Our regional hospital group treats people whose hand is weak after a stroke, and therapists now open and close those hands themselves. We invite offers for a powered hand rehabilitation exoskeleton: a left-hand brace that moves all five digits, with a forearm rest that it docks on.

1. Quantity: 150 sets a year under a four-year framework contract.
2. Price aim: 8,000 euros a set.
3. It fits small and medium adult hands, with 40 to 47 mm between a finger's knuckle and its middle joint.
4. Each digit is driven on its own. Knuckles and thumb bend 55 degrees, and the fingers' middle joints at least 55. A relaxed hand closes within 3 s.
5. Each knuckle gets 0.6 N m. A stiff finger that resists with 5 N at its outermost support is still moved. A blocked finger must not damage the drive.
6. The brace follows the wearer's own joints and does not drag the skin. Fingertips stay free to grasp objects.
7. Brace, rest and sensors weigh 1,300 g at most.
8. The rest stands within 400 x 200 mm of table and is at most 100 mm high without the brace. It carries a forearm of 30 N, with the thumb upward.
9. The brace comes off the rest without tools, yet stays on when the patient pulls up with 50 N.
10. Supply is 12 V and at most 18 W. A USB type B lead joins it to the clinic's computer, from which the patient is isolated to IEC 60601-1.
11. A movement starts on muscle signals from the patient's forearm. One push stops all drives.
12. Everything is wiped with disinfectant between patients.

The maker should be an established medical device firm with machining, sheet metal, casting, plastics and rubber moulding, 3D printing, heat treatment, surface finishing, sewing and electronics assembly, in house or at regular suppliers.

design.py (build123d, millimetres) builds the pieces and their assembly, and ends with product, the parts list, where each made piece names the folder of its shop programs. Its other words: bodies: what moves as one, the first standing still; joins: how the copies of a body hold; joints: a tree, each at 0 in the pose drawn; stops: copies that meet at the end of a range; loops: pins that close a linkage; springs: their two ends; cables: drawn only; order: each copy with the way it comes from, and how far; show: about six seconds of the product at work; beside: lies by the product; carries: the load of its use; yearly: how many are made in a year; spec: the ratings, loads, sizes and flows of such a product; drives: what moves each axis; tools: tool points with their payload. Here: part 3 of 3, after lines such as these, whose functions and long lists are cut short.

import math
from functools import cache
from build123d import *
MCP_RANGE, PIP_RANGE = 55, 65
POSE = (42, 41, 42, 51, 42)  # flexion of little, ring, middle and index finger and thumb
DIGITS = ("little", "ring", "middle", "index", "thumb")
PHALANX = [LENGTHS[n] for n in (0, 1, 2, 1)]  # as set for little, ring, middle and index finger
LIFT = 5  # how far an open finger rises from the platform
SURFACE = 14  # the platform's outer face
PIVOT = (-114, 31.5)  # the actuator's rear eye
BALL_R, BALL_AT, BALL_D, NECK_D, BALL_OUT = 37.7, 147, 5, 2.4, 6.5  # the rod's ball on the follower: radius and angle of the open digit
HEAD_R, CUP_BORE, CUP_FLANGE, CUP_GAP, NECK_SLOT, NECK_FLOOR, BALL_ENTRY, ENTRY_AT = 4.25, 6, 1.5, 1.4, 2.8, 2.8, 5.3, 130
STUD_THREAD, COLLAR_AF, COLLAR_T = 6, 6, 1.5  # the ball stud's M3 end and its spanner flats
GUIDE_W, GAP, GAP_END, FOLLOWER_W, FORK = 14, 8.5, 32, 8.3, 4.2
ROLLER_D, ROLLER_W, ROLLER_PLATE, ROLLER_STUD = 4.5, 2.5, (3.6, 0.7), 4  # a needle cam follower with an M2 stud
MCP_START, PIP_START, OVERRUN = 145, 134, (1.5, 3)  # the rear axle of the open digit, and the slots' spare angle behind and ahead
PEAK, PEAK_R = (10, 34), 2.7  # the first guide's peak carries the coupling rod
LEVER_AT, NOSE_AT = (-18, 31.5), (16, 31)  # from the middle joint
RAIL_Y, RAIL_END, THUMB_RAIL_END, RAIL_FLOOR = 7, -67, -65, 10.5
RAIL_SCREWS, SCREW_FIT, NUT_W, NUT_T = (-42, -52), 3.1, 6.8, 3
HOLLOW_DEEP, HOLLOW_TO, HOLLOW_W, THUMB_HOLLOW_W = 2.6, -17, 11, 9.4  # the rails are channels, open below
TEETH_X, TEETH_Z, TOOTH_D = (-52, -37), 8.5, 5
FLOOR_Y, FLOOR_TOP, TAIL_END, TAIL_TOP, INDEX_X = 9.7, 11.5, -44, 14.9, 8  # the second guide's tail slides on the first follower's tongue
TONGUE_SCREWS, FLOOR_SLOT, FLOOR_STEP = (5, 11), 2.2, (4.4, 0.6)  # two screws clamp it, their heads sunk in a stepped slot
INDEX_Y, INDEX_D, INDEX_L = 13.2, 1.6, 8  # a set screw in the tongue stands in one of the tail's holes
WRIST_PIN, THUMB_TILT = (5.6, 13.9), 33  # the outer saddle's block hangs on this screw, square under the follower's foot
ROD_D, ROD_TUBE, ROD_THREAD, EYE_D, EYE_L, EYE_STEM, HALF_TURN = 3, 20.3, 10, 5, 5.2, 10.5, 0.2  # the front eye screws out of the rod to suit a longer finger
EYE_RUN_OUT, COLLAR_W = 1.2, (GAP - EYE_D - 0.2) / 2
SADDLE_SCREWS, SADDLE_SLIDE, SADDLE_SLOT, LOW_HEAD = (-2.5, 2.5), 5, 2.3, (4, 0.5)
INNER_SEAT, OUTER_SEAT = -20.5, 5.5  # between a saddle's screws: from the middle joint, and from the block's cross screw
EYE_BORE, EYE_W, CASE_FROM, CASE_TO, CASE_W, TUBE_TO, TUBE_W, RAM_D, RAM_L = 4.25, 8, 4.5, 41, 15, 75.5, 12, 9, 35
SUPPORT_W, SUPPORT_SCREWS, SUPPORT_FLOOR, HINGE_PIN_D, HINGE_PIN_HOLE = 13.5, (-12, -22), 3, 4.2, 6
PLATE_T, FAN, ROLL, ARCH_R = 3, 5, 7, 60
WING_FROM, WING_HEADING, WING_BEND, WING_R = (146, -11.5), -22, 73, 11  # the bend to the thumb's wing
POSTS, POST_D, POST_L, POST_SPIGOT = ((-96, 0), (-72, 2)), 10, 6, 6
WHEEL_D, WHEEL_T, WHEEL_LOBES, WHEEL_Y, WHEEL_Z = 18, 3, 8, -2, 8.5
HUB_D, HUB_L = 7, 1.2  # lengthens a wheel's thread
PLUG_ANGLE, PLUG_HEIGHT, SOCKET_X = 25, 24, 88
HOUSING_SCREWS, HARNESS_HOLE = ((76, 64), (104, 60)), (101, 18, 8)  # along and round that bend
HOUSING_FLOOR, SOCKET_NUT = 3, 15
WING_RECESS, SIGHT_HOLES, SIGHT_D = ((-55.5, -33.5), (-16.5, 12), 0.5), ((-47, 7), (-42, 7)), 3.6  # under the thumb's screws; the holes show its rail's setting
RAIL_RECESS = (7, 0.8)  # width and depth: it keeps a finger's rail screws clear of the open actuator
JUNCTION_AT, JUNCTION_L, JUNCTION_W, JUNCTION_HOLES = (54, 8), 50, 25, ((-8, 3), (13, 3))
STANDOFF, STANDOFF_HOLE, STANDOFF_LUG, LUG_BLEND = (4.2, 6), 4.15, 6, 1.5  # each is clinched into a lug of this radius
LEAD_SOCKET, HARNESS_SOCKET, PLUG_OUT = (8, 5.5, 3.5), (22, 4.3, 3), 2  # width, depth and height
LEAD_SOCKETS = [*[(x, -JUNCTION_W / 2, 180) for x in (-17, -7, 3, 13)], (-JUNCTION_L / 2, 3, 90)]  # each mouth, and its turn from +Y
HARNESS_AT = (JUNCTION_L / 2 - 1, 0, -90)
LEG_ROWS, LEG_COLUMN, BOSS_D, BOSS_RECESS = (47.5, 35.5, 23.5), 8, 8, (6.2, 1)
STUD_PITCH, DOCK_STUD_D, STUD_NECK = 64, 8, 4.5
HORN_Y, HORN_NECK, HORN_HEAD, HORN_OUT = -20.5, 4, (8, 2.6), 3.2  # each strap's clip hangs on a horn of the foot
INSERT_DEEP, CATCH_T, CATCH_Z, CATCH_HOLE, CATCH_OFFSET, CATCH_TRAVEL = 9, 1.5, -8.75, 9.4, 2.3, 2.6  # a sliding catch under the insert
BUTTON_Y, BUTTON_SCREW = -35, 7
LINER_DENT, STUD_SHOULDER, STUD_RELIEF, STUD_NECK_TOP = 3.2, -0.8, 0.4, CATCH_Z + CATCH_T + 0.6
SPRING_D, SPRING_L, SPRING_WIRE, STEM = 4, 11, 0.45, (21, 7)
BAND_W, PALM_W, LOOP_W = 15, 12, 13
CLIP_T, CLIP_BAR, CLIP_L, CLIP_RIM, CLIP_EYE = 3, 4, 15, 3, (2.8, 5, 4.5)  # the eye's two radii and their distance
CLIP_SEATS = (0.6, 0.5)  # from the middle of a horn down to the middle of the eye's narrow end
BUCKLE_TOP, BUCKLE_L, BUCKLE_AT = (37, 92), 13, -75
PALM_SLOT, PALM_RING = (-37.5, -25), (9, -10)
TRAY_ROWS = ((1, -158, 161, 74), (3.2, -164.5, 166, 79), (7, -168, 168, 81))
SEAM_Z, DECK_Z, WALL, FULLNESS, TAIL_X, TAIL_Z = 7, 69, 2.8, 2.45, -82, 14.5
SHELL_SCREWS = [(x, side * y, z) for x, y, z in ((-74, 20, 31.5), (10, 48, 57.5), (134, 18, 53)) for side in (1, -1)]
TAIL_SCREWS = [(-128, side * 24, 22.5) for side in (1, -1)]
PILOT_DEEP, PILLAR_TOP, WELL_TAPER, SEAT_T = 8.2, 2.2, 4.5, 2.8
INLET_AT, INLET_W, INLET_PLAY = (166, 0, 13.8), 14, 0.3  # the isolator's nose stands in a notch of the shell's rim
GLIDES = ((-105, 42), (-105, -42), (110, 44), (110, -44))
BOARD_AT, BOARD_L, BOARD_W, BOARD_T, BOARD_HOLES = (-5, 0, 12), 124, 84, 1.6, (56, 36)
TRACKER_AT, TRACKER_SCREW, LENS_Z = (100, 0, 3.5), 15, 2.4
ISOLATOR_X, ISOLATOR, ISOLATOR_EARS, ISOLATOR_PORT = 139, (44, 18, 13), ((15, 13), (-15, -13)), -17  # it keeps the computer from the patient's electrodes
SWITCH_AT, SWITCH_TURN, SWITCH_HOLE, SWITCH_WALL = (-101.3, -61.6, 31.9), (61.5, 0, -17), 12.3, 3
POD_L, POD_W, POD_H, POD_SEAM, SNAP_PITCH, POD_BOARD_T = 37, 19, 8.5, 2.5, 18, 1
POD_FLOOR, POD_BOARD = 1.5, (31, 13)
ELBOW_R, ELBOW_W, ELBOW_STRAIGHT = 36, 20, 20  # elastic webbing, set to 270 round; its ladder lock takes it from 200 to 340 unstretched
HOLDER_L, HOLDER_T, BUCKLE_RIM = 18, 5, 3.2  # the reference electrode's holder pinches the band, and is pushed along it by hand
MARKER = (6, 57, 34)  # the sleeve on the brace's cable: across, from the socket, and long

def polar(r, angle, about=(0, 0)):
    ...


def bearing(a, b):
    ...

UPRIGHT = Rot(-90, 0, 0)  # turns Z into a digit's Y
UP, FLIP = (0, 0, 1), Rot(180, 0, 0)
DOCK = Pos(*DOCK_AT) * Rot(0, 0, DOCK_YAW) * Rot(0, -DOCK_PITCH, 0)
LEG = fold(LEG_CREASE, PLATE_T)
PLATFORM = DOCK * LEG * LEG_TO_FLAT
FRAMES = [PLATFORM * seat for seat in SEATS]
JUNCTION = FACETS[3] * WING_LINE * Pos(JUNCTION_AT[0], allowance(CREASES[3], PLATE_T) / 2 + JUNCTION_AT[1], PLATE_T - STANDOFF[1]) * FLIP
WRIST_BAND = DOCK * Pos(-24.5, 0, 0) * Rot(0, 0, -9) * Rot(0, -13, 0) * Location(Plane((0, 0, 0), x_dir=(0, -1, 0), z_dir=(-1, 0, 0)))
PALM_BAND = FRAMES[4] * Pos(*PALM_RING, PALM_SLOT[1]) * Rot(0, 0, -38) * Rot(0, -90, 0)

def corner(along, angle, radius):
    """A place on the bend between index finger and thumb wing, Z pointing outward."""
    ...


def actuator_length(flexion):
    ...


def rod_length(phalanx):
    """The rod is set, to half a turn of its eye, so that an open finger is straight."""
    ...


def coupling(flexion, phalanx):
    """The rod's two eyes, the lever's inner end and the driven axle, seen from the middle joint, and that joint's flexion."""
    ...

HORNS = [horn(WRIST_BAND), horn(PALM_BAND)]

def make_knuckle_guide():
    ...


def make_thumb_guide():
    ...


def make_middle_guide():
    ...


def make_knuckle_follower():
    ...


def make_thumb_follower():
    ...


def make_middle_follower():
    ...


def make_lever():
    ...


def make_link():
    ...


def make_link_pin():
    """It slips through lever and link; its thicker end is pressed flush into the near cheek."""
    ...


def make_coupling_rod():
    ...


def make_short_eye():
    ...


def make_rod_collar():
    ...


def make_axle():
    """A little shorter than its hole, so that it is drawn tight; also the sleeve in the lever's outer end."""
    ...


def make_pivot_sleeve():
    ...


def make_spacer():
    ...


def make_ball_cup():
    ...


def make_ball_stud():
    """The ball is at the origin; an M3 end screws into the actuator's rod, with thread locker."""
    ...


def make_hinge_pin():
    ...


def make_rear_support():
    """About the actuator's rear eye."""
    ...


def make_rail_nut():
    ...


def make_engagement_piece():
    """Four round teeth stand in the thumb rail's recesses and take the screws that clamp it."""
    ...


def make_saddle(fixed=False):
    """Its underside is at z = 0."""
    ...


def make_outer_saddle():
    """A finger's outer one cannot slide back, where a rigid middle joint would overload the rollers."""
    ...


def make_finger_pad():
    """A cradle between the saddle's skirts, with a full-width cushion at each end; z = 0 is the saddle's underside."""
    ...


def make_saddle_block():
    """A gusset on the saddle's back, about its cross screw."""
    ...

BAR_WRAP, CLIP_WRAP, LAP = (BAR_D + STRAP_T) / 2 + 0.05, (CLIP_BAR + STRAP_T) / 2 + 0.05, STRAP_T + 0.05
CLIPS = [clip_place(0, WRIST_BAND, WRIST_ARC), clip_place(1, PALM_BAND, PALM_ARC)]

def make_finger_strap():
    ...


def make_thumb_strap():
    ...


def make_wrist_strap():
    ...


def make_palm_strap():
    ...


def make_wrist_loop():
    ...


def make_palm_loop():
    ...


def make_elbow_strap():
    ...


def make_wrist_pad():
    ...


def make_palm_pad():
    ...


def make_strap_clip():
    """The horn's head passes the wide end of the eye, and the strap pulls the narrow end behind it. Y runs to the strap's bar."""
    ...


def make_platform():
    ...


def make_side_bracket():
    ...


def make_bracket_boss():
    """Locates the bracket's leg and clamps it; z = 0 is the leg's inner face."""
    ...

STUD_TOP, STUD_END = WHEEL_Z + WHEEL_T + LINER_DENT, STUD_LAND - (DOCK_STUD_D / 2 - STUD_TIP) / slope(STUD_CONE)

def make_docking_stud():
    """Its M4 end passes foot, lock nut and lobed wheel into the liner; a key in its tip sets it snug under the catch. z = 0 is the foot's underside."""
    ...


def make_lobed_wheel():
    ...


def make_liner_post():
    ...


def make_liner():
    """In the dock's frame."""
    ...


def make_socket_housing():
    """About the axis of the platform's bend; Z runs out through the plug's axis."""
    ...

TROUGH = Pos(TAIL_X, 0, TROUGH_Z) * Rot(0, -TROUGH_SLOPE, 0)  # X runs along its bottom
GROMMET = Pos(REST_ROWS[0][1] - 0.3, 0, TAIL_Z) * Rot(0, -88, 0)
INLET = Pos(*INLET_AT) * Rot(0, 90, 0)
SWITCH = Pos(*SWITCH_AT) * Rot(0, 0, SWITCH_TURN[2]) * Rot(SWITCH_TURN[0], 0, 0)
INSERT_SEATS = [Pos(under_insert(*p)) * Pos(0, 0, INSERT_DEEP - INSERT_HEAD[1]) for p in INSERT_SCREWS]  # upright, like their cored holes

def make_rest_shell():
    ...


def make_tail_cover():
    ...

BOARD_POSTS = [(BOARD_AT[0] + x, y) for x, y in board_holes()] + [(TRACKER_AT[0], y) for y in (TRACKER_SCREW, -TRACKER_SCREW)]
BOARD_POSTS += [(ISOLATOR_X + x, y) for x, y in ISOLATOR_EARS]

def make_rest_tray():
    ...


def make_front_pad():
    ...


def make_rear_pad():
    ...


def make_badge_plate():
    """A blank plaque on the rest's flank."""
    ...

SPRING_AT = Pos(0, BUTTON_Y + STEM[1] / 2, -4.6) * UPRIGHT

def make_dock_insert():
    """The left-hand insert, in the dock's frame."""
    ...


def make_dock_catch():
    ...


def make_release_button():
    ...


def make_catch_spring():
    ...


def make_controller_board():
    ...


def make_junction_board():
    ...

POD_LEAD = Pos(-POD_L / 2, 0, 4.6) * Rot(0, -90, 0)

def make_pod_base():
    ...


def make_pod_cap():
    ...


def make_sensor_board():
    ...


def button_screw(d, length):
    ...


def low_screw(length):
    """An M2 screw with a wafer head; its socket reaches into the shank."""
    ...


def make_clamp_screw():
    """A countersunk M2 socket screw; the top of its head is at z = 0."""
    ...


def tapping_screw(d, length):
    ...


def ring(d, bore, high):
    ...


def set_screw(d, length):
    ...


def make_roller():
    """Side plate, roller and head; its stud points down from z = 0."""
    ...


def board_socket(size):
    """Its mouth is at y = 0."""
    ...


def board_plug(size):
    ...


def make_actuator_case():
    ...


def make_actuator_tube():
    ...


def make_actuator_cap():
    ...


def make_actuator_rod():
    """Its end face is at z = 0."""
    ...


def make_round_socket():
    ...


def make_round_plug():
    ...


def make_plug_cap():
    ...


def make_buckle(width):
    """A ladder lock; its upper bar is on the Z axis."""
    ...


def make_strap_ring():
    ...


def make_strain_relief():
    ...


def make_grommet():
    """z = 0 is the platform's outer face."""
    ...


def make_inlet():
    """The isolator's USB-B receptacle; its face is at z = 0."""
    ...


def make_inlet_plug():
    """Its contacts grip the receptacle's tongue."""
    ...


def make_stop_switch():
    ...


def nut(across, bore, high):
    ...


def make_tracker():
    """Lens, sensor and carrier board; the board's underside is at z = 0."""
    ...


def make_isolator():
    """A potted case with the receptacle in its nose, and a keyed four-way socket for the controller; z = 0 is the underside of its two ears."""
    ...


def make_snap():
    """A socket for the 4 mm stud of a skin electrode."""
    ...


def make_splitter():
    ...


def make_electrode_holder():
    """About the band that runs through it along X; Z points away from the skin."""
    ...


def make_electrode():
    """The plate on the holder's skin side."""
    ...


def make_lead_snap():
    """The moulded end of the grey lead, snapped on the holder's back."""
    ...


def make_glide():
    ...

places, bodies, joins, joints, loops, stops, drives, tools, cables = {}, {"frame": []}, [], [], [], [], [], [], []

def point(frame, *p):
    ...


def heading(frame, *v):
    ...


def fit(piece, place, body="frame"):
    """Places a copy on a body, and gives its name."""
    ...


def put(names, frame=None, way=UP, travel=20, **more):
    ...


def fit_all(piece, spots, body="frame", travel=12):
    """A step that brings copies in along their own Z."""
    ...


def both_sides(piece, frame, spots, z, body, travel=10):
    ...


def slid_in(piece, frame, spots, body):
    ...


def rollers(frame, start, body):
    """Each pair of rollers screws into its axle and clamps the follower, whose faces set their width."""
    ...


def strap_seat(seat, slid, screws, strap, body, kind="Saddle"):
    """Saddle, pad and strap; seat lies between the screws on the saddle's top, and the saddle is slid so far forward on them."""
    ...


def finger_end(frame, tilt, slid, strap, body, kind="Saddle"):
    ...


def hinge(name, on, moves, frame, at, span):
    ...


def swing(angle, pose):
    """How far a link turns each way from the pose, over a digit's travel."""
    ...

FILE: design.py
def finger_stage(k):
    """The second guide and follower of a finger, and the rod, lever and link that drive them."""
    name, pose, phalanx = DIGITS[k], POSE[k], PHALANX[k]
    knuckle, tip, lever, rod, link = (f"{name} {part}" for part in ("knuckle", "tip", "lever", "rod", "link"))
    linkage = lambda flexion: coupling(flexion, phalanx)
    a, b, c, d, pip = linkage(pose)
    middle = FRAMES[k] * Rot(0, 0, LIFT - pose) * Pos(phalanx, 0)
    end, along, eye = middle * Rot(0, 0, -pip), middle * Pos(*a) * Rot(0, 0, bearing(a, b)), Rot(0, 90, 0) * Rot(0, 0, 90)
    second, runner = fit("Middle guide", middle, knuckle), fit("Middle follower", end, tip)
    arm, pin = fit("Lever", middle * Pos(*LEVER_AT) * Rot(0, 0, bearing(LEVER_AT, b)), lever), slid_in("Link pin", middle, [c], lever)
    joins.append([pin["put"][0], arm, "press"])
    hinge(f"{name} pip", knuckle, tip, middle, (0, 0), swing(lambda f: -linkage(f)[4], pose))
    hinge(lever, knuckle, lever, middle, LEVER_AT, swing(lambda f: bearing(LEVER_AT, linkage(f)[1]), pose))
    hinge(rod, "frame", rod, middle, a, swing(lambda f: bearing(*linkage(f)[:2]) - f, pose))
    hinge(link, lever, link, middle, c, swing(lambda f: bearing(*linkage(f)[2:4]) - bearing(LEVER_AT, linkage(f)[1]), pose))
    loops.extend({"between": pair, "at": point(middle, *p), "axis": heading(middle, *UP)} for pair, p in (([rod, lever], b), ([link, tip], d)))
    tools.append({"on": runner, "at": point(end, WRIST_PIN[0] + OUTER_SEAT + SADDLE_SLIDE, 4), "payload_kg": 0.5})
    return [put(second, middle, (1, 0, 0), 25), fit_all("Index screw", [middle * Pos(INDEX_X - phalanx, INDEX_Y, GUIDE_W / 2)], knuckle),
            fit_all("Low screw M2x4", [middle * Pos(x - phalanx, FLOOR_Y + FLOOR_STEP[1]) * UPRIGHT * FLIP for x in TONGUE_SCREWS], knuckle),
            *strap_seat(middle * Pos(INNER_SEAT, FLOOR_Y), SADDLE_SLIDE, "Low screw M2x3", "Finger strap", knuckle), put(runner, middle, (0, 1, 0), 45),
            {"group": lever, "steps": [put(arm), put(fit("Link", middle * Pos(*c) * Rot(0, 0, bearing(c, d)), link), middle, polar(1, bearing(LEVER_AT, c)) + (0,), 12), pin]},
            put("@" + lever, middle, (0, 1, 0), 35), slid_in("Pivot sleeve", middle, [LEVER_AT], knuckle), *rollers(end, PIP_START, tip),
            {"group": rod, "steps": [put(fit("Coupling rod", along * eye, rod)), put(fit("Short eye", along * Pos(rod_length(phalanx), 0) * Rot(0, 0, 180) * eye, rod), along, (1, 0, 0), 12)]},
            put("@" + rod, along, (0, 1, 0), 15), put([fit("Rod collar", along * Pos(0, 0, side * (GAP - COLLAR_W) / 2)) for side in (1, -1)], along, (0, 1, 0), 10),
            slid_in("Pivot sleeve", middle, [a], "frame"), slid_in("Axle", middle, [b], lever), put(fit("Spacer", middle * Pos(*NOSE_AT), knuckle), middle, (0, 1, 0), 10),
            *both_sides("Screw M2x6", middle, [NOSE_AT], GUIDE_W / 2, knuckle), *both_sides("Screw M2x4", middle, [LEVER_AT], GUIDE_W / 2, knuckle),
            *both_sides("Screw M2x4", middle, [a], GUIDE_W / 2, "frame"), *both_sides("Screw M2x3", middle, [b], FOLLOWER_W / 2, lever),
            *finger_end(end, 0, SADDLE_SLIDE, "Finger strap", tip, "Outer saddle")]


def ram_tilt(flexion):
    return bearing(PIVOT, polar(BALL_R, BALL_AT - flexion))


def digit(k):
    """The steps that build a digit's mechanism on the bench and screw it under the platform."""
    name, frame, pose = DIGITS[k], FRAMES[k], POSE[k]
    knuckle, moved, thumb, ball = f"{name} knuckle", frame * Rot(0, 0, -pose), k == 4, polar(BALL_R, BALL_AT - pose)
    guide, carriage = fit("Thumb guide" if thumb else "Knuckle guide", frame), fit("Thumb follower" if thumb else "Knuckle follower", moved, knuckle)
    hinge(f"{name} mcp", "frame", knuckle, frame, (0, 0), (-pose, MCP_RANGE - pose))
    stud = fit("Ball stud", frame * Pos(*ball) * Rot(0, 0, ram_tilt(pose)) * Rot(0, -90, 0), f"{name} ram")
    cups = both_sides("Ball cup", frame, [ball], 0, knuckle, 5)
    joins.extend([step["put"][0], carriage, "press"] for step in cups)
    steps = [put(guide), {"group": knuckle, "steps": [put(carriage), put(stud, frame, polar(1, ENTRY_AT - pose) + (0,), 12), *cups]},
             put("@" + knuckle, frame, (0, 1, 0), 45), *rollers(moved, MCP_START, knuckle)]
    top = lambda x, z=0, deep=0: frame * Pos(x, SURFACE - deep, z) * UPRIGHT
    if thumb:
        steps += [put(fit("Spacer", frame * Pos(*PEAK)), frame, (0, 1, 0), 10), *both_sides("Screw M2x6", frame, [PEAK], GUIDE_W / 2, "frame"),
                  *finger_end(moved, THUMB_TILT, -SADDLE_SLIDE, "Thumb strap", knuckle)]
        tools.append({"on": carriage, "at": point(moved, WRIST_PIN[0], 4), "payload_kg": 0.5})
        clamp = fit("Engagement piece", frame * Pos(sum(TEETH_X) / 2, RAIL_Y) * UPRIGHT)
        screws = fit_all("Screw M2.5x8", [top(x, z, WING_RECESS[2]) for x in TEETH_X for z in (TEETH_Z, -TEETH_Z)])
    else:
        steps += finger_stage(k)
        clamp, screws = fit("Rail nut", frame * Pos(sum(RAIL_SCREWS) / 2, RAIL_Y + HOLLOW_DEEP) * UPRIGHT), fit_all("Screw M3x8", [top(x, 0, RAIL_RECESS[1]) for x in RAIL_SCREWS])
    return [{"group": name, "steps": steps}, put("@" + name, frame, (1, 0, 0), 45), put(clamp, frame, (0, -1, 0), 12), screws]


def mouth(x, y, turn):
    """A socket of the junction board; +Y points out of it."""
    return PLATFORM * JUNCTION * Pos(x, y, BOARD_T) * Rot(0, 0, turn)


def lead(k, case):
    """An actuator's flat five-core lead, 1.2 x 6: through a window, between platform and liner, and by its plug into the junction board."""
    plug = mouth(*LEAD_SOCKETS[k]) * Pos(0, PLUG_OUT, LEAD_SOCKET[2] / 2)
    route = [point(FRAMES[j], *p) for j, *p in LEAD_WAYS[k]]
    cables.append({"d": 1.2, "finish": "black rubber", "through": [[f"{DIGITS[k]} case", point(case, 8, -11), heading(case, 0, -1, 0)], *[["frame", p] for p in route],
                                                                     ["frame", point(plug, 0, 0), heading(plug, 0, -1, 0)]]})


def actuator(k):
    name, frame, pose = DIGITS[k], FRAMES[k], POSE[k]
    case, ram = f"{name} case", f"{name} ram"
    eye, length = frame * Pos(*PIVOT), actuator_length(pose)
    axis = eye * Rot(0, 0, ram_tilt(pose))
    unit = [fit("Actuator case", axis, case), fit("Actuator tube", axis, case), fit("Actuator cap", axis, case), fit("Actuator rod", axis * Pos(length - BALL_OUT, 0) * Rot(0, 90, 0), ram)]
    hinge(f"{name} pivot", "frame", case, eye, (0, 0), swing(ram_tilt, pose))
    joints.append({"name": name, "type": "slide", "on": case, "moves": ram, "at": point(axis, TUBE_TO, 0), "axis": heading(axis, 1, 0, 0),
                   "range": [round(actuator_length(f) - length, 3) for f in (0.01, MCP_RANGE - 0.01)]})
    loops.append({"between": [ram, f"{name} knuckle"], "type": "ball", "at": point(axis, length, 0), "axis": heading(axis, *UP)})
    drives.append({"joint": name, "by": [unit[0], unit[3]], "rated": 31, "peak": 42, "speed": 13})
    lead(k, axis)
    steps = [put(unit), put(fit("Rear support", eye), frame, (-1, 0, 0), 15),
             put(fit("Hinge pin", eye), eye, (0, 0, -1), 16), fit_all("Washer M2", [eye * Pos(0, 0, SUPPORT_W / 2)]), fit_all("Screw M2x4", [eye * Pos(0, 0, SUPPORT_W / 2 + 0.3)])]
    # the ball stud is turned by its flats into the actuator's rod
    return [{"group": f"{name} actuator", "steps": steps}, put(f"@{name} actuator", path=[heading(frame, -STUD_THREAD - 0.2, 0, 0), heading(frame, 0, 30, 0)]),
            fit_all("Screw M3x6", [eye * Pos(x, SURFACE - PIVOT[1] + SUPPORT_FLOOR) * UPRIGHT for x in SUPPORT_SCREWS], travel=25)]


def junction(platform):
    """The board on its two clinched standoffs, and the plugs that go into it later."""
    frame, mouths = PLATFORM * JUNCTION, [mouth(*at) for at in (*LEAD_SOCKETS, HARNESS_AT)]
    standoffs = [fit("Standoff", frame * Pos(*p, -STANDOFF[1])) for p in JUNCTION_HOLES]
    board, kinds = fit("Junction board", frame), ["Lead"] * len(LEAD_SOCKETS) + ["Harness"]
    sockets, plugs = ([fit(f"{kind} {half}", at) for kind, at in zip(kinds, mouths)] for half in ("socket", "plug"))
    joins.extend([*[[name, platform, "press"] for name in standoffs], *[[name, board, "solder"] for name in sockets], *[[*pair, "press"] for pair in zip(plugs, sockets)]])
    return [put(standoffs, frame, (0, 0, -1), 10), {"group": "junction", "steps": [put(board), put(sockets, frame, UP, 8)]}, put("@junction", frame, UP, 20),
            fit_all("Screw M3x5", [frame * Pos(*p, BOARD_T) for p in JUNCTION_HOLES])], [put(plug, at, (0, 1, 0), 5) for plug, at in zip(plugs, mouths)]


def brace():
    platform = fit("Platform", PLATFORM)
    posts = [fit("Liner post", FRAMES[4] * Pos(x, SURFACE - PLATE_T, z) * UPRIGHT) for x, z in POSTS]
    joins.extend([post, platform, "press"] for post in posts)
    grommet = fit_all("Grommet", [PLATFORM * corner(*HARNESS_HOLE[:2], WING_R + PLATE_T)])
    joins.append([grommet["put"][0], platform, "snap"])
    board, plugs = junction(platform)
    steps = [put(platform), put(posts, FRAMES[4], (0, -1, 0), 10), grommet, *board]
    for k in range(5):
        steps += digit(k)
    for k in range(4):
        steps += actuator(k)
    # the socket is wired on the bench; its 17 crimped cores pass the grommet, and then click into their plug
    seat = PLATFORM * corner(0, PLUG_ANGLE, 0)
    steps += [{"group": "socket", "steps": [put(fit("Socket housing", seat)), put(fit("Socket nut", PLUG * Pos(0, 0, -5)), seat, (0, 0, -1), 30),
                                            put(fit("Round socket", PLUG), PLUG, UP, 12)]},
              put("@socket", seat, UP, 30), *[fit_all("Screw M3x6", [PLATFORM * corner(x, angle, WING_R + PLATE_T + HOUSING_FLOOR)]) for x, angle in HOUSING_SCREWS]]
    thumb_plug = plugs.pop(4)
    steps += plugs
    bosses = [DOCK * LEG * Pos(x, y, PLATE_T) for y in LEG_ROWS[:2] for x in (LEG_COLUMN, -LEG_COLUMN)]
    steps += [put(fit("Side bracket", DOCK), DOCK, (0, -0.19, -0.98), 50), fit_all("Bracket boss", bosses), fit_all("Screw M3x5", [p * Pos(0, 0, -BOSS_RECESS[1]) for p in bosses])]
    steps += [put(fit("Liner", DOCK), DOCK, (0, -1, 0), 90)]
    studs = [DOCK * Pos(x, 0) for x in (STUD_PITCH / 2, -STUD_PITCH / 2)]
    steps += [put([fit("Lobed wheel", p * Pos(0, 0, WHEEL_Z + WHEEL_T) * FLIP) for p in studs], DOCK, (0, 1, 0), 60),
              put([fit("Lock nut", p * Pos(0, 0, PLATE_T)) for p in studs], DOCK, (0, 1, 0), 60),
              put([fit("Docking stud", p) for p in studs], DOCK, (0, 0, -1), 18),
              put([fit("Lobed wheel", FRAMES[4] * Pos(x, WHEEL_Y, z) * UPRIGHT) for x, z in POSTS], FRAMES[4], (0, 0.17, 0.98), 30),
              fit_all("Liner screw", [FRAMES[4] * Pos(x, WHEEL_Y - LINER_DENT + 16, z) * UPRIGHT for x, z in POSTS], travel=20)]
    return steps + actuator(4) + [thumb_plug]


def straps():
    """Each short loop is captive in a slot of the thumb wing, and is sewn shut round its buckle or ring. The clips unhook, and the brace opens."""
    buckle, loop = fit("Buckle", WRIST_BAND * Pos(*BUCKLE_TOP) * Rot(0, 0, BUCKLE_AT)), fit("Strap ring", PALM_BAND)
    steps = []
    for k, (name, frame, hanger, ring_, ends) in enumerate((("Wrist", WRIST_BAND, WRIST_BAND, buckle, ("tie", "sew")), ("Palm", PALM_BAND, FRAMES[4] * Pos(0, 0, PALM_SLOT[1]), loop, ("sew", "tie")))):
        short, long, pad, clip = fit(name + " loop", hanger), fit(name + " strap", frame), fit(name + " pad", frame), fit("Strap clip", frame * CLIPS[k])
        joins.extend([[short, ring_, "sew"], [long, ring_, ends[0]], [long, clip, ends[1]], [long, pad, "snap"], [clip, "Side bracket-1", "linked"]])
        unhook = [heading(frame * CLIPS[k], 0, CLIP_SEATS[k] - CLIP_EYE[2], 0), heading(DOCK * HORNS[k], HORN_OUT + HORN_HEAD[1] + 3.5, 0, 0), heading(frame * CLIPS[k], 0, 20, 0)]
        steps += [put(clip, path=unhook), put(ring_, frame, (1, 0, 0), 30), put(short, in_place="threaded"), put(long, in_place="threaded"), put(pad, path=[heading(frame, -4, 0, 0), heading(frame, 0, 0, 30 - 60 * k)])]
    return steps + [put(loop, in_place="threaded") for loop in threaded]


def rest():
    shell, tray = fit("Rest shell", Location()), fit("Rest tray", Location())
    cover, insert = fit("Tail cover", Location()), fit("Dock insert", DOCK)
    button, catch = fit("Release button", DOCK, "catch"), fit("Dock catch", DOCK * Pos(0, 0, CATCH_Z), "catch")
    below = lambda spots, z, frame=Location(): [frame * Pos(*p, z) * FLIP for p in spots]
    catch_screws = fit_all("Tapping screw 2.2", below([(x, BUTTON_Y) for x in (BUTTON_SCREW, -BUTTON_SCREW)], CATCH_Z, DOCK), "catch")
    dock = [put(insert), put(button, DOCK), put(fit("Catch spring", DOCK * SPRING_AT), DOCK, (0, 0, -1)), put(catch, DOCK, (0, 0, -1)), catch_screws]
    joints.append({"name": "release", "type": "slide", "on": "frame", "moves": "catch", "at": point(DOCK, 0, BUTTON_Y, CATCH_Z), "axis": heading(DOCK, 0, 1, 0), "range": [0, CATCH_TRAVEL]})
    stops.extend({"joint": "release", "at": at, "between": [button, insert]} for at in (0, CATCH_TRAVEL))
    posts = [Pos(*p, BOARD_AT[2] + BOARD_T) for p in BOARD_POSTS]
    base = [put(tray), fit_all("Controller board", [Pos(*BOARD_AT)]), fit_all("Optical tracker", [Pos(*TRACKER_AT[:2], BOARD_AT[2])]),
            put([fit("USB isolator", Pos(ISOLATOR_X, 0, BOARD_AT[2])), fit("Inlet", INLET)], Location()), fit_all("Tapping screw 2.9x9.5", posts)]
    tail = [put(cover), fit_all("Stop switch", [SWITCH], travel=25), put(fit("Switch nut", SWITCH * Pos(0, 0, -SWITCH_WALL - 2.5)), SWITCH, (0, 0, -1), 17)]
    glides = fit_all("Glide", below(GLIDES, TRAY_ROWS[0][0] + 0.5))
    pads = [fit("Front pad", TROUGH), fit("Rear pad", TROUGH)]
    badge = fit("Badge plate", Location())
    joins.extend([*[[glide, tray, "press"] for glide in glides["put"]], [pads[0], shell, "glue"], [pads[1], cover, "glue"], [badge, shell, "glue"]])
    return [put(shell), {"group": "dock", "steps": dock}, put("@dock", DOCK), fit_all("Tapping screw 2.9x13", INSERT_SEATS, travel=16),
            put(fit("Strain relief", GROMMET), Location()), {"group": "tail", "steps": tail}, put("@tail", Location(), UP, 70),
            {"group": "tray", "steps": base}, put("@tray", Location(), (0, 0, -1), 65),
            fit_all("Tapping screw 2.9x9.5", [Pos(x, y, z - PILLAR_TOP) * FLIP for x, y, z in SHELL_SCREWS + TAIL_SCREWS], travel=70), glides, put(pads, Location()), put(badge, Location(), (0, -1, 0))], [button, catch, *catch_screws["put"]]


def sensors():
    """The two muscle sensors and the elbow strap, lying by the rest."""
    steps = []
    for k, at in enumerate(PODS):
        base, board, cap = fit("Pod base", at), fit("Sensor board", at * Pos(0, 0, POD_FLOOR)), fit("Pod cap", at)
        snaps = [fit("Electrode snap", at * Pos(x, 0)) for x in (SNAP_PITCH / 2, -SNAP_PITCH / 2)]
        joins.extend([[cap, base, "glue"], *[[snap, board, "solder"] for snap in snaps]])  # the glue also seals and grips the lead
        steps += [{"group": f"pod {k + 1}", "steps": [put(base), put(board, at), put(snaps, at, (0, 0, -1)), put(cap, at)]}, put(f"@pod {k + 1}", at)]
    strap, buckle = fit("Elbow strap", ELBOW), fit("Elbow buckle", ELBOW * Pos(ELBOW_R + BAR_WRAP, -BUCKLE_L / 2) * Rot(0, 0, 90))
    electrode = [fit(piece, HOLDER) for piece in ("Electrode holder", "Reference electrode", "Lead snap")]
    joins.extend([[strap, buckle, "sew"], [electrode[0], strap, "clamp"], [electrode[1], electrode[0], "glue"]])
    return steps + [put(buckle, ELBOW), put(electrode, ELBOW), put(strap, in_place="threaded"), put(fit("Cable splitter", SPLITTER), SPLITTER)]


def wire(d, finish, *through):
    cables.append({"d": d, "finish": finish, "through": [["frame", *[list(v) for v in p]] if len(p) == 2 else ["frame", list(p)] for p in through]})


PLUG = PLATFORM * corner(SOCKET_X, PLUG_ANGLE, PLUG_HEIGHT) * Rot(0, -90, 0)
PODS = (Pos(-150, -104, 2) * Rot(0, 0, -8), Pos(-158, -132, 2) * Rot(0, 0, -12))
ELBOW, SPLITTER = Pos(-190, 122, ELBOW_W / 2 + BUCKLE_RIM) * Rot(0, 0, 35), Pos(-222, 0, 0) * Rot(0, 0, 180)
HOLDER = ELBOW * Location(Plane((-ELBOW_R, 0, 0), x_dir=(0, -1, 0), z_dir=(-1, 0, 0)))
# Each lead's way: points in the frames of the digits that it passes
LEAD_WAYS = (((0, -107, 11, 0), (0, -107, 6, 5), (1, -108, 5, 0), (2, -110, 4.5, -2)), ((1, -106, 11, 0), (1, -104, 6.5, 6), (2, -101, 5, -2)),
             ((2, -105, 12, -2), (2, -97, 7, -2), (2, -93, 5, 6)), ((3, -104, 13, -4), (3, -93, 11, -9), (3, -84, 7, -7)),
             ((4, -106, 11, -4), (4, -109, 5, -7), (4, -124, 3, -8), (4, -136, 2, -9)))
threaded = []
order, catch_parts = rest()
order += [{"group": "brace", "steps": brace()}, put("@brace", DOCK, UP, 40, aside={name: heading(DOCK, 0, CATCH_TRAVEL, 0) for name in catch_parts}),
          *straps(), put([fit("Round plug", PLUG), fit("Plug cap", PLUG)], PLUG, UP, 10), fit_all("Cable marker", [PLUG * Pos(0, 0, MARKER[1])]),
          fit_all("Inlet plug", [INLET], travel=15), *sensors()]
joins.append(["Inlet plug-1", "Inlet-1", "press"])  # like the small plugs, it is held by friction and pulls out by hand

# Supply and signals
#   +12V, 3 A: external medical adapter, splitter, trunk, J6, fuse F1.
#   +12VM, 1 A with all five motors at their limit: J2, the latching stop switch, J2, drivers U2 to U6. The switch cuts the drives.
#   +3V3, 0.1 A: regulator U7; controller U1, potentiometers, muscle sensors, tracker.
#   Each actuator, 0.25 A at stall: its DRV8870 with shunt, J3, trunk, splitter, brace cable, round plug and socket, harness, junction board, five-core lead.
#   U1 sets the drivers' current through a divider whose full scale is 0.19 A, the rated 31 N; watchdog U8 resets U1 if it hangs, and the drivers then coast.
#   The programmer's plug on J7 switches the watchdog off for as long as it is in.
#   5 N at the outer strap takes 26 to 29 N of thrust with the finger straight, 16 N at 10 degrees and 7 N shut.
#   Each potentiometer: the same way back to an input of U1. There are no brakes; gearing and lead screw hold 22 N.
#   Muscle sensors and reference electrode: grey leads, splitter, trunk, J4, amplifier U10, U1. Tracker: J5.
#   Data: U1, J1, the isolator with its USB-B receptacle in the nose; the computer's 5 V and ground end at the isolator, 60 from the board.
#   No two headers take the same plug.
BOARD = Pos(BOARD_AT[0], BOARD_AT[1], BOARD_AT[2] + BOARD_T)
SOCKETS = {"J1": (56, 18), "J2": (-54, -26), "J3": (-54, 4), "J4": (-36, 36), "J5": (54, -12), "J6": (-54, -15)}  # on the board
TRUNK_END = (-140, 0, TAIL_Z - 1)
header = lambda name: (point(BOARD, *SOCKETS[name], 7), (0, 0, -1))
wire(9, "black rubber", (TRUNK_END, (-1, 0, 0)), (point(GROMMET, 0, 0, -8), (-1, 0, 0)), (point(GROMMET, 0, 0, 8), (-1, 0, 0)), (point(SPLITTER, 0, 0, 6), (-1, 0, 0)))
wire(5, "black rubber", (point(PLUG, 0, 0, 53), heading(PLUG, *UP)), (point(PLUG, 0, 0, MARKER[1] + MARKER[2]), heading(PLUG, *UP)), (-50, 40, 112), (-78, 78, 52), (-118, 84, 6), (-170, 52, 3), (-250, 42, 3), (-276, 20, 3), (point(SPLITTER, 28, -4, 6), (1, 0, 0)))

wire(4, "black rubber", (point(SPLITTER, 28, 7, 6), (-1, 0, 0)), (-275, -12, 3), ((-320, -30, 2.1), (-1, -0.4, 0)))
for k, at in enumerate(PODS):
    wire(2, "grey plastic", (point(at * POD_LEAD, 0, 0, -4), heading(at * POD_LEAD, *UP)), (point(at * POD_LEAD, 0, 0, 6), heading(at * POD_LEAD, *UP)),
         (-225 - 8 * k, -78 - 14 * k, 1.2), (-268 - 6 * k, -24, 7), (point(SPLITTER, 28, 3 - 2 * k, 9), (1, 0, 0)))
wire(2, "grey plastic", (point(HOLDER, 12, 0, HOLDER_T / 2 + 2), heading(HOLDER, 1, 0, 0)), point(HOLDER, 34, 0, 12), (-232, 52, 4), (-270, 40, 1.2), (-286, 14, 2), (point(SPLITTER, 28, 1, 4), (1, 0, 0)))
wire(4.5, "black rubber", (point(INLET, 0, 0, 16), heading(INLET, *UP)), (210, -1, 14), (255, -10, 9), ((310, -26, 2.3), (1, -0.3, 0)))
HARNESS, HOLE = mouth(*HARNESS_AT) * Pos(0, PLUG_OUT, HARNESS_SOCKET[2] / 2), PLATFORM * corner(*HARNESS_HOLE[:2], WING_R)
wire(4.2, "black rubber", (point(HARNESS, 0, 0), heading(HARNESS, 0, 1, 0)), (point(HOLE, 0, 0, -2), heading(HOLE, *UP)), (point(HOLE, 0, 0, 4), heading(HOLE, *UP)), point(PLUG, 0, 0, -8.5))
# Inside the rest each lead lies in a loop, long enough to be plugged in while the tray is still 65 below its seat
wire(4.2, "black rubber", (TRUNK_END, (1, 0, 0)), (-110, 4, 16), (-82, 4, 25), (-50, 18, 31), (-22, 16, 35), (-16, -4, 35), (-40, -4, 35), header("J3"))
wire(2.4, "grey plastic", (TRUNK_END, (1, 0, 0)), (-112, 8, 12), (-88, 34, 14), (-50, 54, 24), (-8, 36, 34), (-10, 22, 30), (-32, 30, 31), header("J4"))
wire(2.4, "red plastic", (TRUNK_END, (1, 0, 0)), (-110, -5, 12), (-78, -6, 20), (-46, -10, 26), (-10, -14, 29), (-14, -28, 31), (-46, -20, 31), header("J6"))
wire(2.4, "red plastic", (point(SWITCH, 0, 0, -20), heading(SWITCH, 0, 0, -1)), (-80, -38, 20), (-50, -48, 24), (-14, -46, 30), (-14, -33, 35), (-46, -30, 33), header("J2"))
wire(3, "black rubber", ((ISOLATOR_X + ISOLATOR_PORT, 0, INLET_AT[2] + 3), UP), (108, 4, 34), (68, 16, 35), header("J1"))
wire(2, "black rubber", ((TRACKER_AT[0] - 8, 0, BOARD_AT[2] + 3.5), (-1, 0, 0)), (66, -9, 26), header("J5"))

if __name__ == "__main__":
    def copies(piece, shape):
        return [place * shape for place in places[piece]]

    assembly = Compound(children=[
        *copies("Rest shell", make_rest_shell()),  # Rest shell
        *copies("Rest tray", make_rest_tray()),  # Rest tray
        *copies("Tail cover", make_tail_cover()),  # Tail cover
        *copies("Dock insert", make_dock_insert()),  # Dock insert
        *copies("Release button", make_release_button()),  # Release button
        *copies("Dock catch", make_dock_catch()),  # Dock catch
        *copies("Tapping screw 2.2", tapping_screw(2.2, 6.5)),  # Tapping screw 2.2
        *copies("Catch spring", make_catch_spring()),  # Catch spring
        *copies("Controller board", make_controller_board()),  # Controller board
        *copies("Optical tracker", make_tracker()),  # Optical tracker
        *copies("USB isolator", make_isolator()),  # USB isolator
        *copies("Tapping screw 2.9x9.5", tapping_screw(2.9, 9.5)),  # Tapping screw 2.9x9.5
        *copies("Tapping screw 2.9x13", tapping_screw(2.9, 13)),  # Tapping screw 2.9x13
        *copies("Stop switch", make_stop_switch()),  # Stop switch
        *copies("Switch nut", nut(14, 12, 2.5)),  # Switch nut
        *copies("Glide", make_glide()),  # Glide
        *copies("Front pad", make_front_pad()),  # Front pad
        *copies("Rear pad", make_rear_pad()),  # Rear pad
        *copies("Badge plate", make_badge_plate()),  # Badge plate
        *copies("Inlet", make_inlet()),  # Inlet
        *copies("Strain relief", make_strain_relief()),  # Strain relief
        *copies("Platform", make_platform()),  # Platform
        *copies("Liner post", make_liner_post()),  # Liner post
        *copies("Grommet", make_grommet()),  # Grommet
        *copies("Standoff", ring(STANDOFF[0], 3, STANDOFF[1])),  # Standoff
        *copies("Junction board", make_junction_board()),  # Junction board
        *copies("Lead socket", board_socket(LEAD_SOCKET)),  # Lead socket
        *copies("Lead plug", board_plug(LEAD_SOCKET)),  # Lead plug
        *copies("Harness socket", board_socket(HARNESS_SOCKET)),  # Harness socket
        *copies("Harness plug", board_plug(HARNESS_SOCKET)),  # Harness plug
        *copies("Knuckle guide", make_knuckle_guide()),  # Knuckle guide
        *copies("Knuckle follower", make_knuckle_follower()),  # Knuckle follower
        *copies("Axle", make_axle()),  # Axle
        *copies("Roller", make_roller()),  # Roller
        *copies("Screw M2x6", button_screw(2, 6)),  # Screw M2x6
        *copies("Middle guide", make_middle_guide()),  # Middle guide
        *copies("Middle follower", make_middle_follower()),  # Middle follower
        *copies("Lever", make_lever()),  # Lever
        *copies("Coupling rod", make_coupling_rod()),  # Coupling rod
        *copies("Rod collar", make_rod_collar()),  # Rod collar
        *copies("Short eye", make_short_eye()),  # Short eye
        *copies("Outer saddle", make_outer_saddle()),  # Outer saddle
        *copies("Saddle", make_saddle()),  # Saddle
        *copies("Finger pad", make_finger_pad()),  # Finger pad
        *copies("Finger strap", make_finger_strap()),  # Finger strap
        *copies("Index screw", set_screw(INDEX_D, INDEX_L)),  # Index screw
        *copies("Link", make_link()),  # Link
        *copies("Link pin", make_link_pin()),  # Link pin
        *copies("Pivot sleeve", make_pivot_sleeve()),  # Pivot sleeve
        *copies("Spacer", make_spacer()),  # Spacer
        *copies("Screw M2x4", button_screw(2, 4)),  # Screw M2x4
        *copies("Screw M2x3", button_screw(2, 3)),  # Screw M2x3
        *copies("Low screw M2x3", low_screw(3)),  # Low screw M2x3
        *copies("Low screw M2x4", low_screw(4)),  # Low screw M2x4
        *copies("Saddle block", make_saddle_block()),  # Saddle block
        *copies("Clamp screw", make_clamp_screw()),  # Clamp screw
        *copies("Rail nut", make_rail_nut()),  # Rail nut
        *copies("Screw M3x8", button_screw(3, 8)),  # Screw M3x8
        *copies("Thumb guide", make_thumb_guide()),  # Thumb guide
        *copies("Thumb follower", make_thumb_follower()),  # Thumb follower
        *copies("Thumb strap", make_thumb_strap()),  # Thumb strap
        *copies("Engagement piece", make_engagement_piece()),  # Engagement piece
        *copies("Screw M2.5x8", button_screw(2.5, 8)),  # Screw M2.5x8
        *copies("Side bracket", make_side_bracket()),  # Side bracket
        *copies("Bracket boss", make_bracket_boss()),  # Bracket boss
        *copies("Screw M3x5", button_screw(3, 5)),  # Screw M3x5
        *copies("Strap clip", make_strap_clip()),  # Strap clip
        *copies("Screw M3x6", button_screw(3, 6)),  # Screw M3x6
        *copies("Liner", make_liner()),  # Liner
        *copies("Lobed wheel", make_lobed_wheel()),  # Lobed wheel
        *copies("Lock nut", nut(7, 4, 2)),  # Lock nut
        *copies("Docking stud", make_docking_stud()),  # Docking stud
        *copies("Liner screw", set_screw(4, 16)),  # Liner screw
        *copies("Actuator case", make_actuator_case()),  # Actuator case
        *copies("Actuator tube", make_actuator_tube()),  # Actuator tube
        *copies("Actuator cap", make_actuator_cap()),  # Actuator cap
        *copies("Actuator rod", make_actuator_rod()),  # Actuator rod
        *copies("Ball stud", make_ball_stud()),  # Ball stud
        *copies("Rear support", make_rear_support()),  # Rear support
        *copies("Hinge pin", make_hinge_pin()),  # Hinge pin
        *copies("Washer M2", ring(5, 2.2, 0.3)),  # Washer M2
        *copies("Ball cup", make_ball_cup()),  # Ball cup
        *copies("Socket housing", make_socket_housing()),  # Socket housing
        *copies("Socket nut", nut(SOCKET_NUT, 13, 2)),  # Socket nut
        *copies("Round socket", make_round_socket()),  # Round socket
        *copies("Buckle", make_buckle(BAND_W)),  # Buckle
        *copies("Strap ring", make_strap_ring()),  # Strap ring
        *copies("Wrist loop", make_wrist_loop()),  # Wrist loop
        *copies("Wrist strap", make_wrist_strap()),  # Wrist strap
        *copies("Wrist pad", make_wrist_pad()),  # Wrist pad
        *copies("Palm loop", make_palm_loop()),  # Palm loop
        *copies("Palm strap", make_palm_strap()),  # Palm strap
        *copies("Palm pad", make_palm_pad()),  # Palm pad
        *copies("Round plug", make_round_plug()),  # Round plug
        *copies("Plug cap", make_plug_cap()),  # Plug cap
        *copies("Cable marker", ring(MARKER[0], 5, MARKER[2])),  # Cable marker
        *copies("Inlet plug", make_inlet_plug()),  # Inlet plug
        *copies("Pod base", make_pod_base()),  # Pod base
        *copies("Sensor board", make_sensor_board()),  # Sensor board
        *copies("Pod cap", make_pod_cap()),  # Pod cap
        *copies("Electrode snap", make_snap()),  # Electrode snap
        *copies("Elbow strap", make_elbow_strap()),  # Elbow strap
        *copies("Elbow buckle", make_buckle(ELBOW_W)),  # Elbow buckle
        *copies("Electrode holder", make_electrode_holder()),  # Electrode holder
        *copies("Reference electrode", make_electrode()),  # Reference electrode
        *copies("Lead snap", make_lead_snap()),  # Lead snap
        *copies("Cable splitter", make_splitter()),  # Cable splitter
    ])


def thread(male, d, pitch, start, end):
    return {"male": male, "d": d, "pitch": pitch, "from": list(start), "to": list(end)}


def made(piece, material, finish, **more):
    return {piece: {"folder": piece.lower().replace(" ", "_"), "material": material, "finish": finish, **more}}


def bought(piece, name, finish, material, grams, *threads):
    return {piece: {"bought": name, "finish": finish, "material": material, "grams": grams, **({"threads": list(threads)} if threads else {})}}


def m2(length):
    return bought(f"Screw M2x{length}", f"button head socket screw M2x{length}, A2, with locking patch", "stainless steel", "stainless steel 304", round(0.07 + 0.02 * length, 2), thread(True, 2, 0.4, (0, 0, 0), (0, 0, -length)))


def low_m2(length):
    return bought(f"Low screw M2x{length}", f"ultra-low head socket screw M2x{length}, head 4x0.5, A2, with locking patch", "stainless steel", "stainless steel 304", round(0.04 + 0.02 * length, 2),
                  thread(True, 2, 0.4, (0, 0, 0), (0, 0, -length)))


L12 = "miniature linear actuator L12, 30 mm stroke, 100:1, 12 V 0.25 A, 42 N, with lead screw, potentiometer and M3 rod tip"
ROUND_PLUG = "round screw-lock plug, 20 way, 2 A"
USB_UNIT = "medical USB isolator module with USB-B receptacle, bus-powered, 5 kV, 8 mm creepage, two means of patient protection to IEC 60601-1"
REFERENCE = "reference electrode: stainless plate on a holder for a 20 mm band, with a snap-on lead"
HARD, AL, STEEL, BRASS = "aluminium 7075-T6", "aluminium 5052-H32", "stainless steel 303", "brass C360"
GUIDE_STEEL, BLASTED = "stainless steel 420", "#7d807f steel"
GUN, SATIN, YELLOW, WHITE, BLACK = "#7d807f aluminium", "#a4a6a6 aluminium", "#f2cf1d plastic", "#f1efea paint", "#1c1c1e plastic"
WEBBING, IVORY, BLUE = "#17171a fabric", "#f1efea plastic", "#27407a plastic"
OPEN, SHUT = ({joint["name"]: joint["range"][end] for joint in joints if joint["name"] in DIGITS} for end in (0, 1))

product = {
    "name": "Hand rehabilitation exoskeleton, left brace on its forearm rest",
    "yearly": 150,
    "pieces": {
        **made("Platform", AL, SATIN), **made("Bracket boss", "aluminium 6061-T6", SATIN),
        **made("Side bracket", AL, SATIN, threads=[thread(False, 4, 0.7, (x, 0, 0), (x, 0, PLATE_T)) for x in (STUD_PITCH / 2, -STUD_PITCH / 2)]),
        **made("Liner post", "aluminium 6061-T6", SATIN, threads=[thread(False, 4, 0.7, (0, 0, -POST_L), (0, 0, PLATE_T - 0.1))]),
        **made("Docking stud", STEEL, "stainless steel", threads=[thread(True, 4, 0.7, (0, 0, STUD_RELIEF), (0, 0, STUD_TOP))]),
        **made("Lobed wheel", HARD, "#dcab1e aluminium", threads=[thread(False, 4, 0.7, (0, 0, 0), (0, 0, WHEEL_T + HUB_L))]), **made("Liner", "PA12", "#f2cf1d paint"),
        **made("Knuckle guide", GUIDE_STEEL, BLASTED), **made("Thumb guide", GUIDE_STEEL, BLASTED), **made("Middle guide", GUIDE_STEEL, BLASTED),
        **made("Knuckle follower", HARD, SATIN), **made("Thumb follower", HARD, SATIN), **made("Middle follower", HARD, SATIN),
        **made("Lever", HARD, GUN), **made("Link", BRASS, "brass"), **made("Saddle block", HARD, GUN), **made("Rail nut", HARD, GUN), **made("Engagement piece", HARD, GUN),
        **made("Coupling rod", BRASS, "brass", threads=[thread(False, 2, 0.4, (0, 0, ROD_TUBE), (0, 0, ROD_TUBE - ROD_THREAD))]),
        **made("Short eye", BRASS, "brass", threads=[thread(True, 2, 0.4, (0, 0, EYE_L / 2 + EYE_RUN_OUT), (0, 0, EYE_L / 2 + EYE_STEM))]),
        **made("Rod collar", BRASS, "brass"), **made("Spacer", BRASS, "brass"), **made("Hinge pin", BRASS, "brass"),
        **made("Axle", STEEL, "stainless steel"), **made("Pivot sleeve", STEEL, "stainless steel"), **made("Link pin", STEEL, "stainless steel"),
        **made("Ball stud", BRASS, "brass"), **made("Ball cup", "aluminium 6061-T6", SATIN), **made("Rear support", "PA12", BLACK),
        **made("Saddle", AL, SATIN), **made("Outer saddle", AL, SATIN), **made("Finger pad", "silicone", YELLOW), **made("Socket housing", "PA12", "#a4a6a6 paint"),
        **{name: entry for strap in ("Finger strap", "Thumb strap", "Wrist strap", "Palm strap", "Wrist loop", "Palm loop") for name, entry in made(strap, "fabric", WEBBING).items()},
        **made("Wrist pad", "silicone", YELLOW), **made("Palm pad", "silicone", YELLOW), **made("Strap clip", "PA12", BLACK),
        **made("Rest shell", "ABS", IVORY), **made("Tail cover", "ABS", IVORY), **made("Rest tray", "ABS", IVORY), **made("Dock insert", "PA12", WHITE), **made("Release button", "PA12", WHITE),
        **made("Dock catch", "stainless steel 304", "stainless steel"), **made("Catch spring", "stainless steel 304", "stainless steel"),
        **made("Front pad", "rubber EPDM", YELLOW), **made("Rear pad", "rubber EPDM", YELLOW), **made("Badge plate", "resin", "#141c26 plastic"),
        **made("Controller board", "FR4", "green plastic"), **made("Sensor board", "FR4", "green plastic"), **made("Junction board", "FR4", BLACK),
        **made("Pod base", "PA12", "#0fa578 paint"), **made("Pod cap", "PA12", "#0fa578 paint"), **made("Elbow strap", "fabric", "#27407a fabric"),
        **bought("Actuator case", L12, "#232326 plastic", "PA6-GF30", 24), **bought("Actuator tube", L12, "#d9dadc aluminium", "aluminium 6063-T6", 5),
        **bought("Actuator cap", L12, BLACK, "PA6-GF30", 0.3), **bought("Actuator rod", L12, "#c9cacb aluminium", "aluminium 6061-T6", 4.7, thread(False, 3, 0.5, (0, 0, 0), (0, 0, -8))),
        **bought("Roller", "miniature needle cam follower CFS 2 V, 4.5x2.5 with M2 stud and locking patch, 730 N static", "steel", "bearing steel 100Cr6", 0.6, thread(True, 2, 0.4, (0, 0, 0), (0, 0, -ROLLER_STUD))),
        **m2(3), **m2(4), **m2(6), **low_m2(3), **low_m2(4), "Standoff": {"bought": "STANDOFF M3x6"},
        **bought("Index screw", "flat-point socket set screw M1.6x8, A2, with locking patch", "stainless steel", "stainless steel 304", 0.1, thread(True, INDEX_D, 0.35, (0, 0, 0), (0, 0, -INDEX_L))),
        **bought("Lead socket", "keyed wire-to-board socket, 5 way, 1.25 pitch, 1 A", IVORY, "PA6", 0.2), **bought("Lead plug", "keyed crimp plug, 5 way, 1.25 pitch, 1 A", IVORY, "PA6", 0.1),
        **bought("Harness socket", "keyed wire-to-board socket, 20 way, 1 mm pitch, 1 A", IVORY, "PA6", 0.4), **bought("Harness plug", "keyed crimp plug, 20 way, 1 mm pitch, 1 A", IVORY, "PA6", 0.3),
        "Clamp screw": {"bought": "ISO10642 M2x8", "finish": "blackened steel"}, "Washer M2": {"bought": "ISO7089 M2", "finish": "brass"},
        "Lock nut": {"bought": "ISO4035 M4", "finish": "stainless steel"}, "Screw M2.5x8": {"bought": "ISO7380 M2.5x8", "finish": "blackened steel"}, "Liner screw": {"bought": "ISO4026 M4x16", "finish": "brass"},
        **{f"Screw M3x{n}": {"bought": f"ISO7380 M3x{n}", "finish": "blackened steel"} for n in (5, 6, 8)},
        "Tapping screw 2.2": {"bought": "TAPPING 2.2x6.5"}, "Tapping screw 2.9x9.5": {"bought": "TAPPING 2.9x9.5"}, "Tapping screw 2.9x13": {"bought": "TAPPING 2.9x13", "finish": "stainless steel"},
        **bought("Round socket", "round screw-lock panel socket, 20 way, 2 A", "nickel", "zinc", 9, thread(True, 13, 0.75, (0, 0, 0), (0, 0, -7.5)), thread(True, 15, 1, (0, 0, 1.5), (0, 0, 7.5))),
        **bought("Socket nut", "panel nut M13x0.75, 15 across flats", "nickel", BRASS, 1.2, thread(False, 13, 0.75, (0, 0, 0), (0, 0, 2))),
        **bought("Round plug", ROUND_PLUG, "#c4bba8 nickel", "zinc", 34, thread(False, 15, 1, (0, 0, 2), (0, 0, 7.5))), **bought("Plug cap", ROUND_PLUG, "#6b5340 plastic", "PA6", 3),
        **bought("Buckle", "ladder lock buckle for 15 mm webbing", BLACK, "acetal (POM)", 1.2), **bought("Strap ring", "square strap ring 16 mm", BLACK, "acetal (POM)", 0.8),
        **bought("Stop switch", "latching flush push switch 12 mm, 24 V 3 A", WHITE, "PA6", 7, thread(True, 12, 0.75, (0, 0, 0), (0, 0, -9))),
        **bought("Switch nut", "panel nut M12x0.75", "nickel", BRASS, 1.3, thread(False, 12, 0.75, (0, 0, 0), (0, 0, 2.5))),
        **bought("USB isolator", USB_UNIT, BLACK, "PBT-GF30", 12), **bought("Inlet", USB_UNIT, "nickel", "brass C260", 3),
        **bought("Inlet plug", "moulded USB-B plug of the data lead", BLACK, "PVC", 4),
        **bought("Grommet", "rubber grommet for an 8 mm hole", "black rubber", "rubber", 0.3),
        **bought("Strain relief", "cable strain relief for 9 mm cable", BLACK, "TPE", 1), **bought("Cable splitter", "moulded cable splitter", BLACK, "PVC", 7),
        **bought("Optical tracker", "optical tracking module with lens, 3.3 V 20 mA", BLACK, "PC", 5), **bought("Glide", "press-in PTFE glide 16x1.5, barbed stem for a 6 mm hole", "white plastic", "PTFE", 0.6),
        **bought("Electrode snap", "electrode snap socket 4 mm with solder pin", "nickel", BRASS, 0.8), **bought("Cable marker", "heat-shrink marker sleeve for 5 mm cable", IVORY, "TPE", 0.3),
        **bought("Electrode holder", REFERENCE, BLUE, "PA6", 2), **bought("Reference electrode", REFERENCE, "stainless steel", "stainless steel 316", 1.4), **bought("Lead snap", REFERENCE, "#b9bcc0 plastic", "PVC", 0.8),
        **bought("Elbow buckle", "ladder lock buckle for 20 mm webbing", BLUE, "acetal (POM)", 1.4),
    },
    "bodies": bodies, "joins": joins, "joints": joints, "loops": loops, "stops": stops, "drives": drives, "tools": tools, "cables": cables, "order": order,
    "springs": [{"copy": "Catch spring-1", "from": ["catch", point(DOCK * SPRING_AT, 0, 0, 0)], "to": ["frame", point(DOCK * SPRING_AT, 0, 0, SPRING_L)]}],
    "beside": [name for piece in ("Electrode snap", "Elbow buckle", "Electrode holder", "Cable splitter") for name in bodies["frame"] if name.startswith(piece)],
    "carries": [{"on": ["Front pad-1"], "newtons": 30}],
    "show": [{"move": OPEN, "seconds": 2.2}, {"move": {name: SHUT[name] for name in DIGITS[3:]}, "seconds": 2.3}, {"move": SHUT, "seconds": 2.3},
             {"move": {name: 0 for name in DIGITS}, "seconds": 1.1}],
    "spec": {"grams": 1300, "volts": 12, "watts": 18,
             "work": [{"drive": name, "by": "motor", "out": f"{name} mcp", "travel": MCP_RANGE, "newtons": 600, "rated": 31} for name in DIGITS]},
}
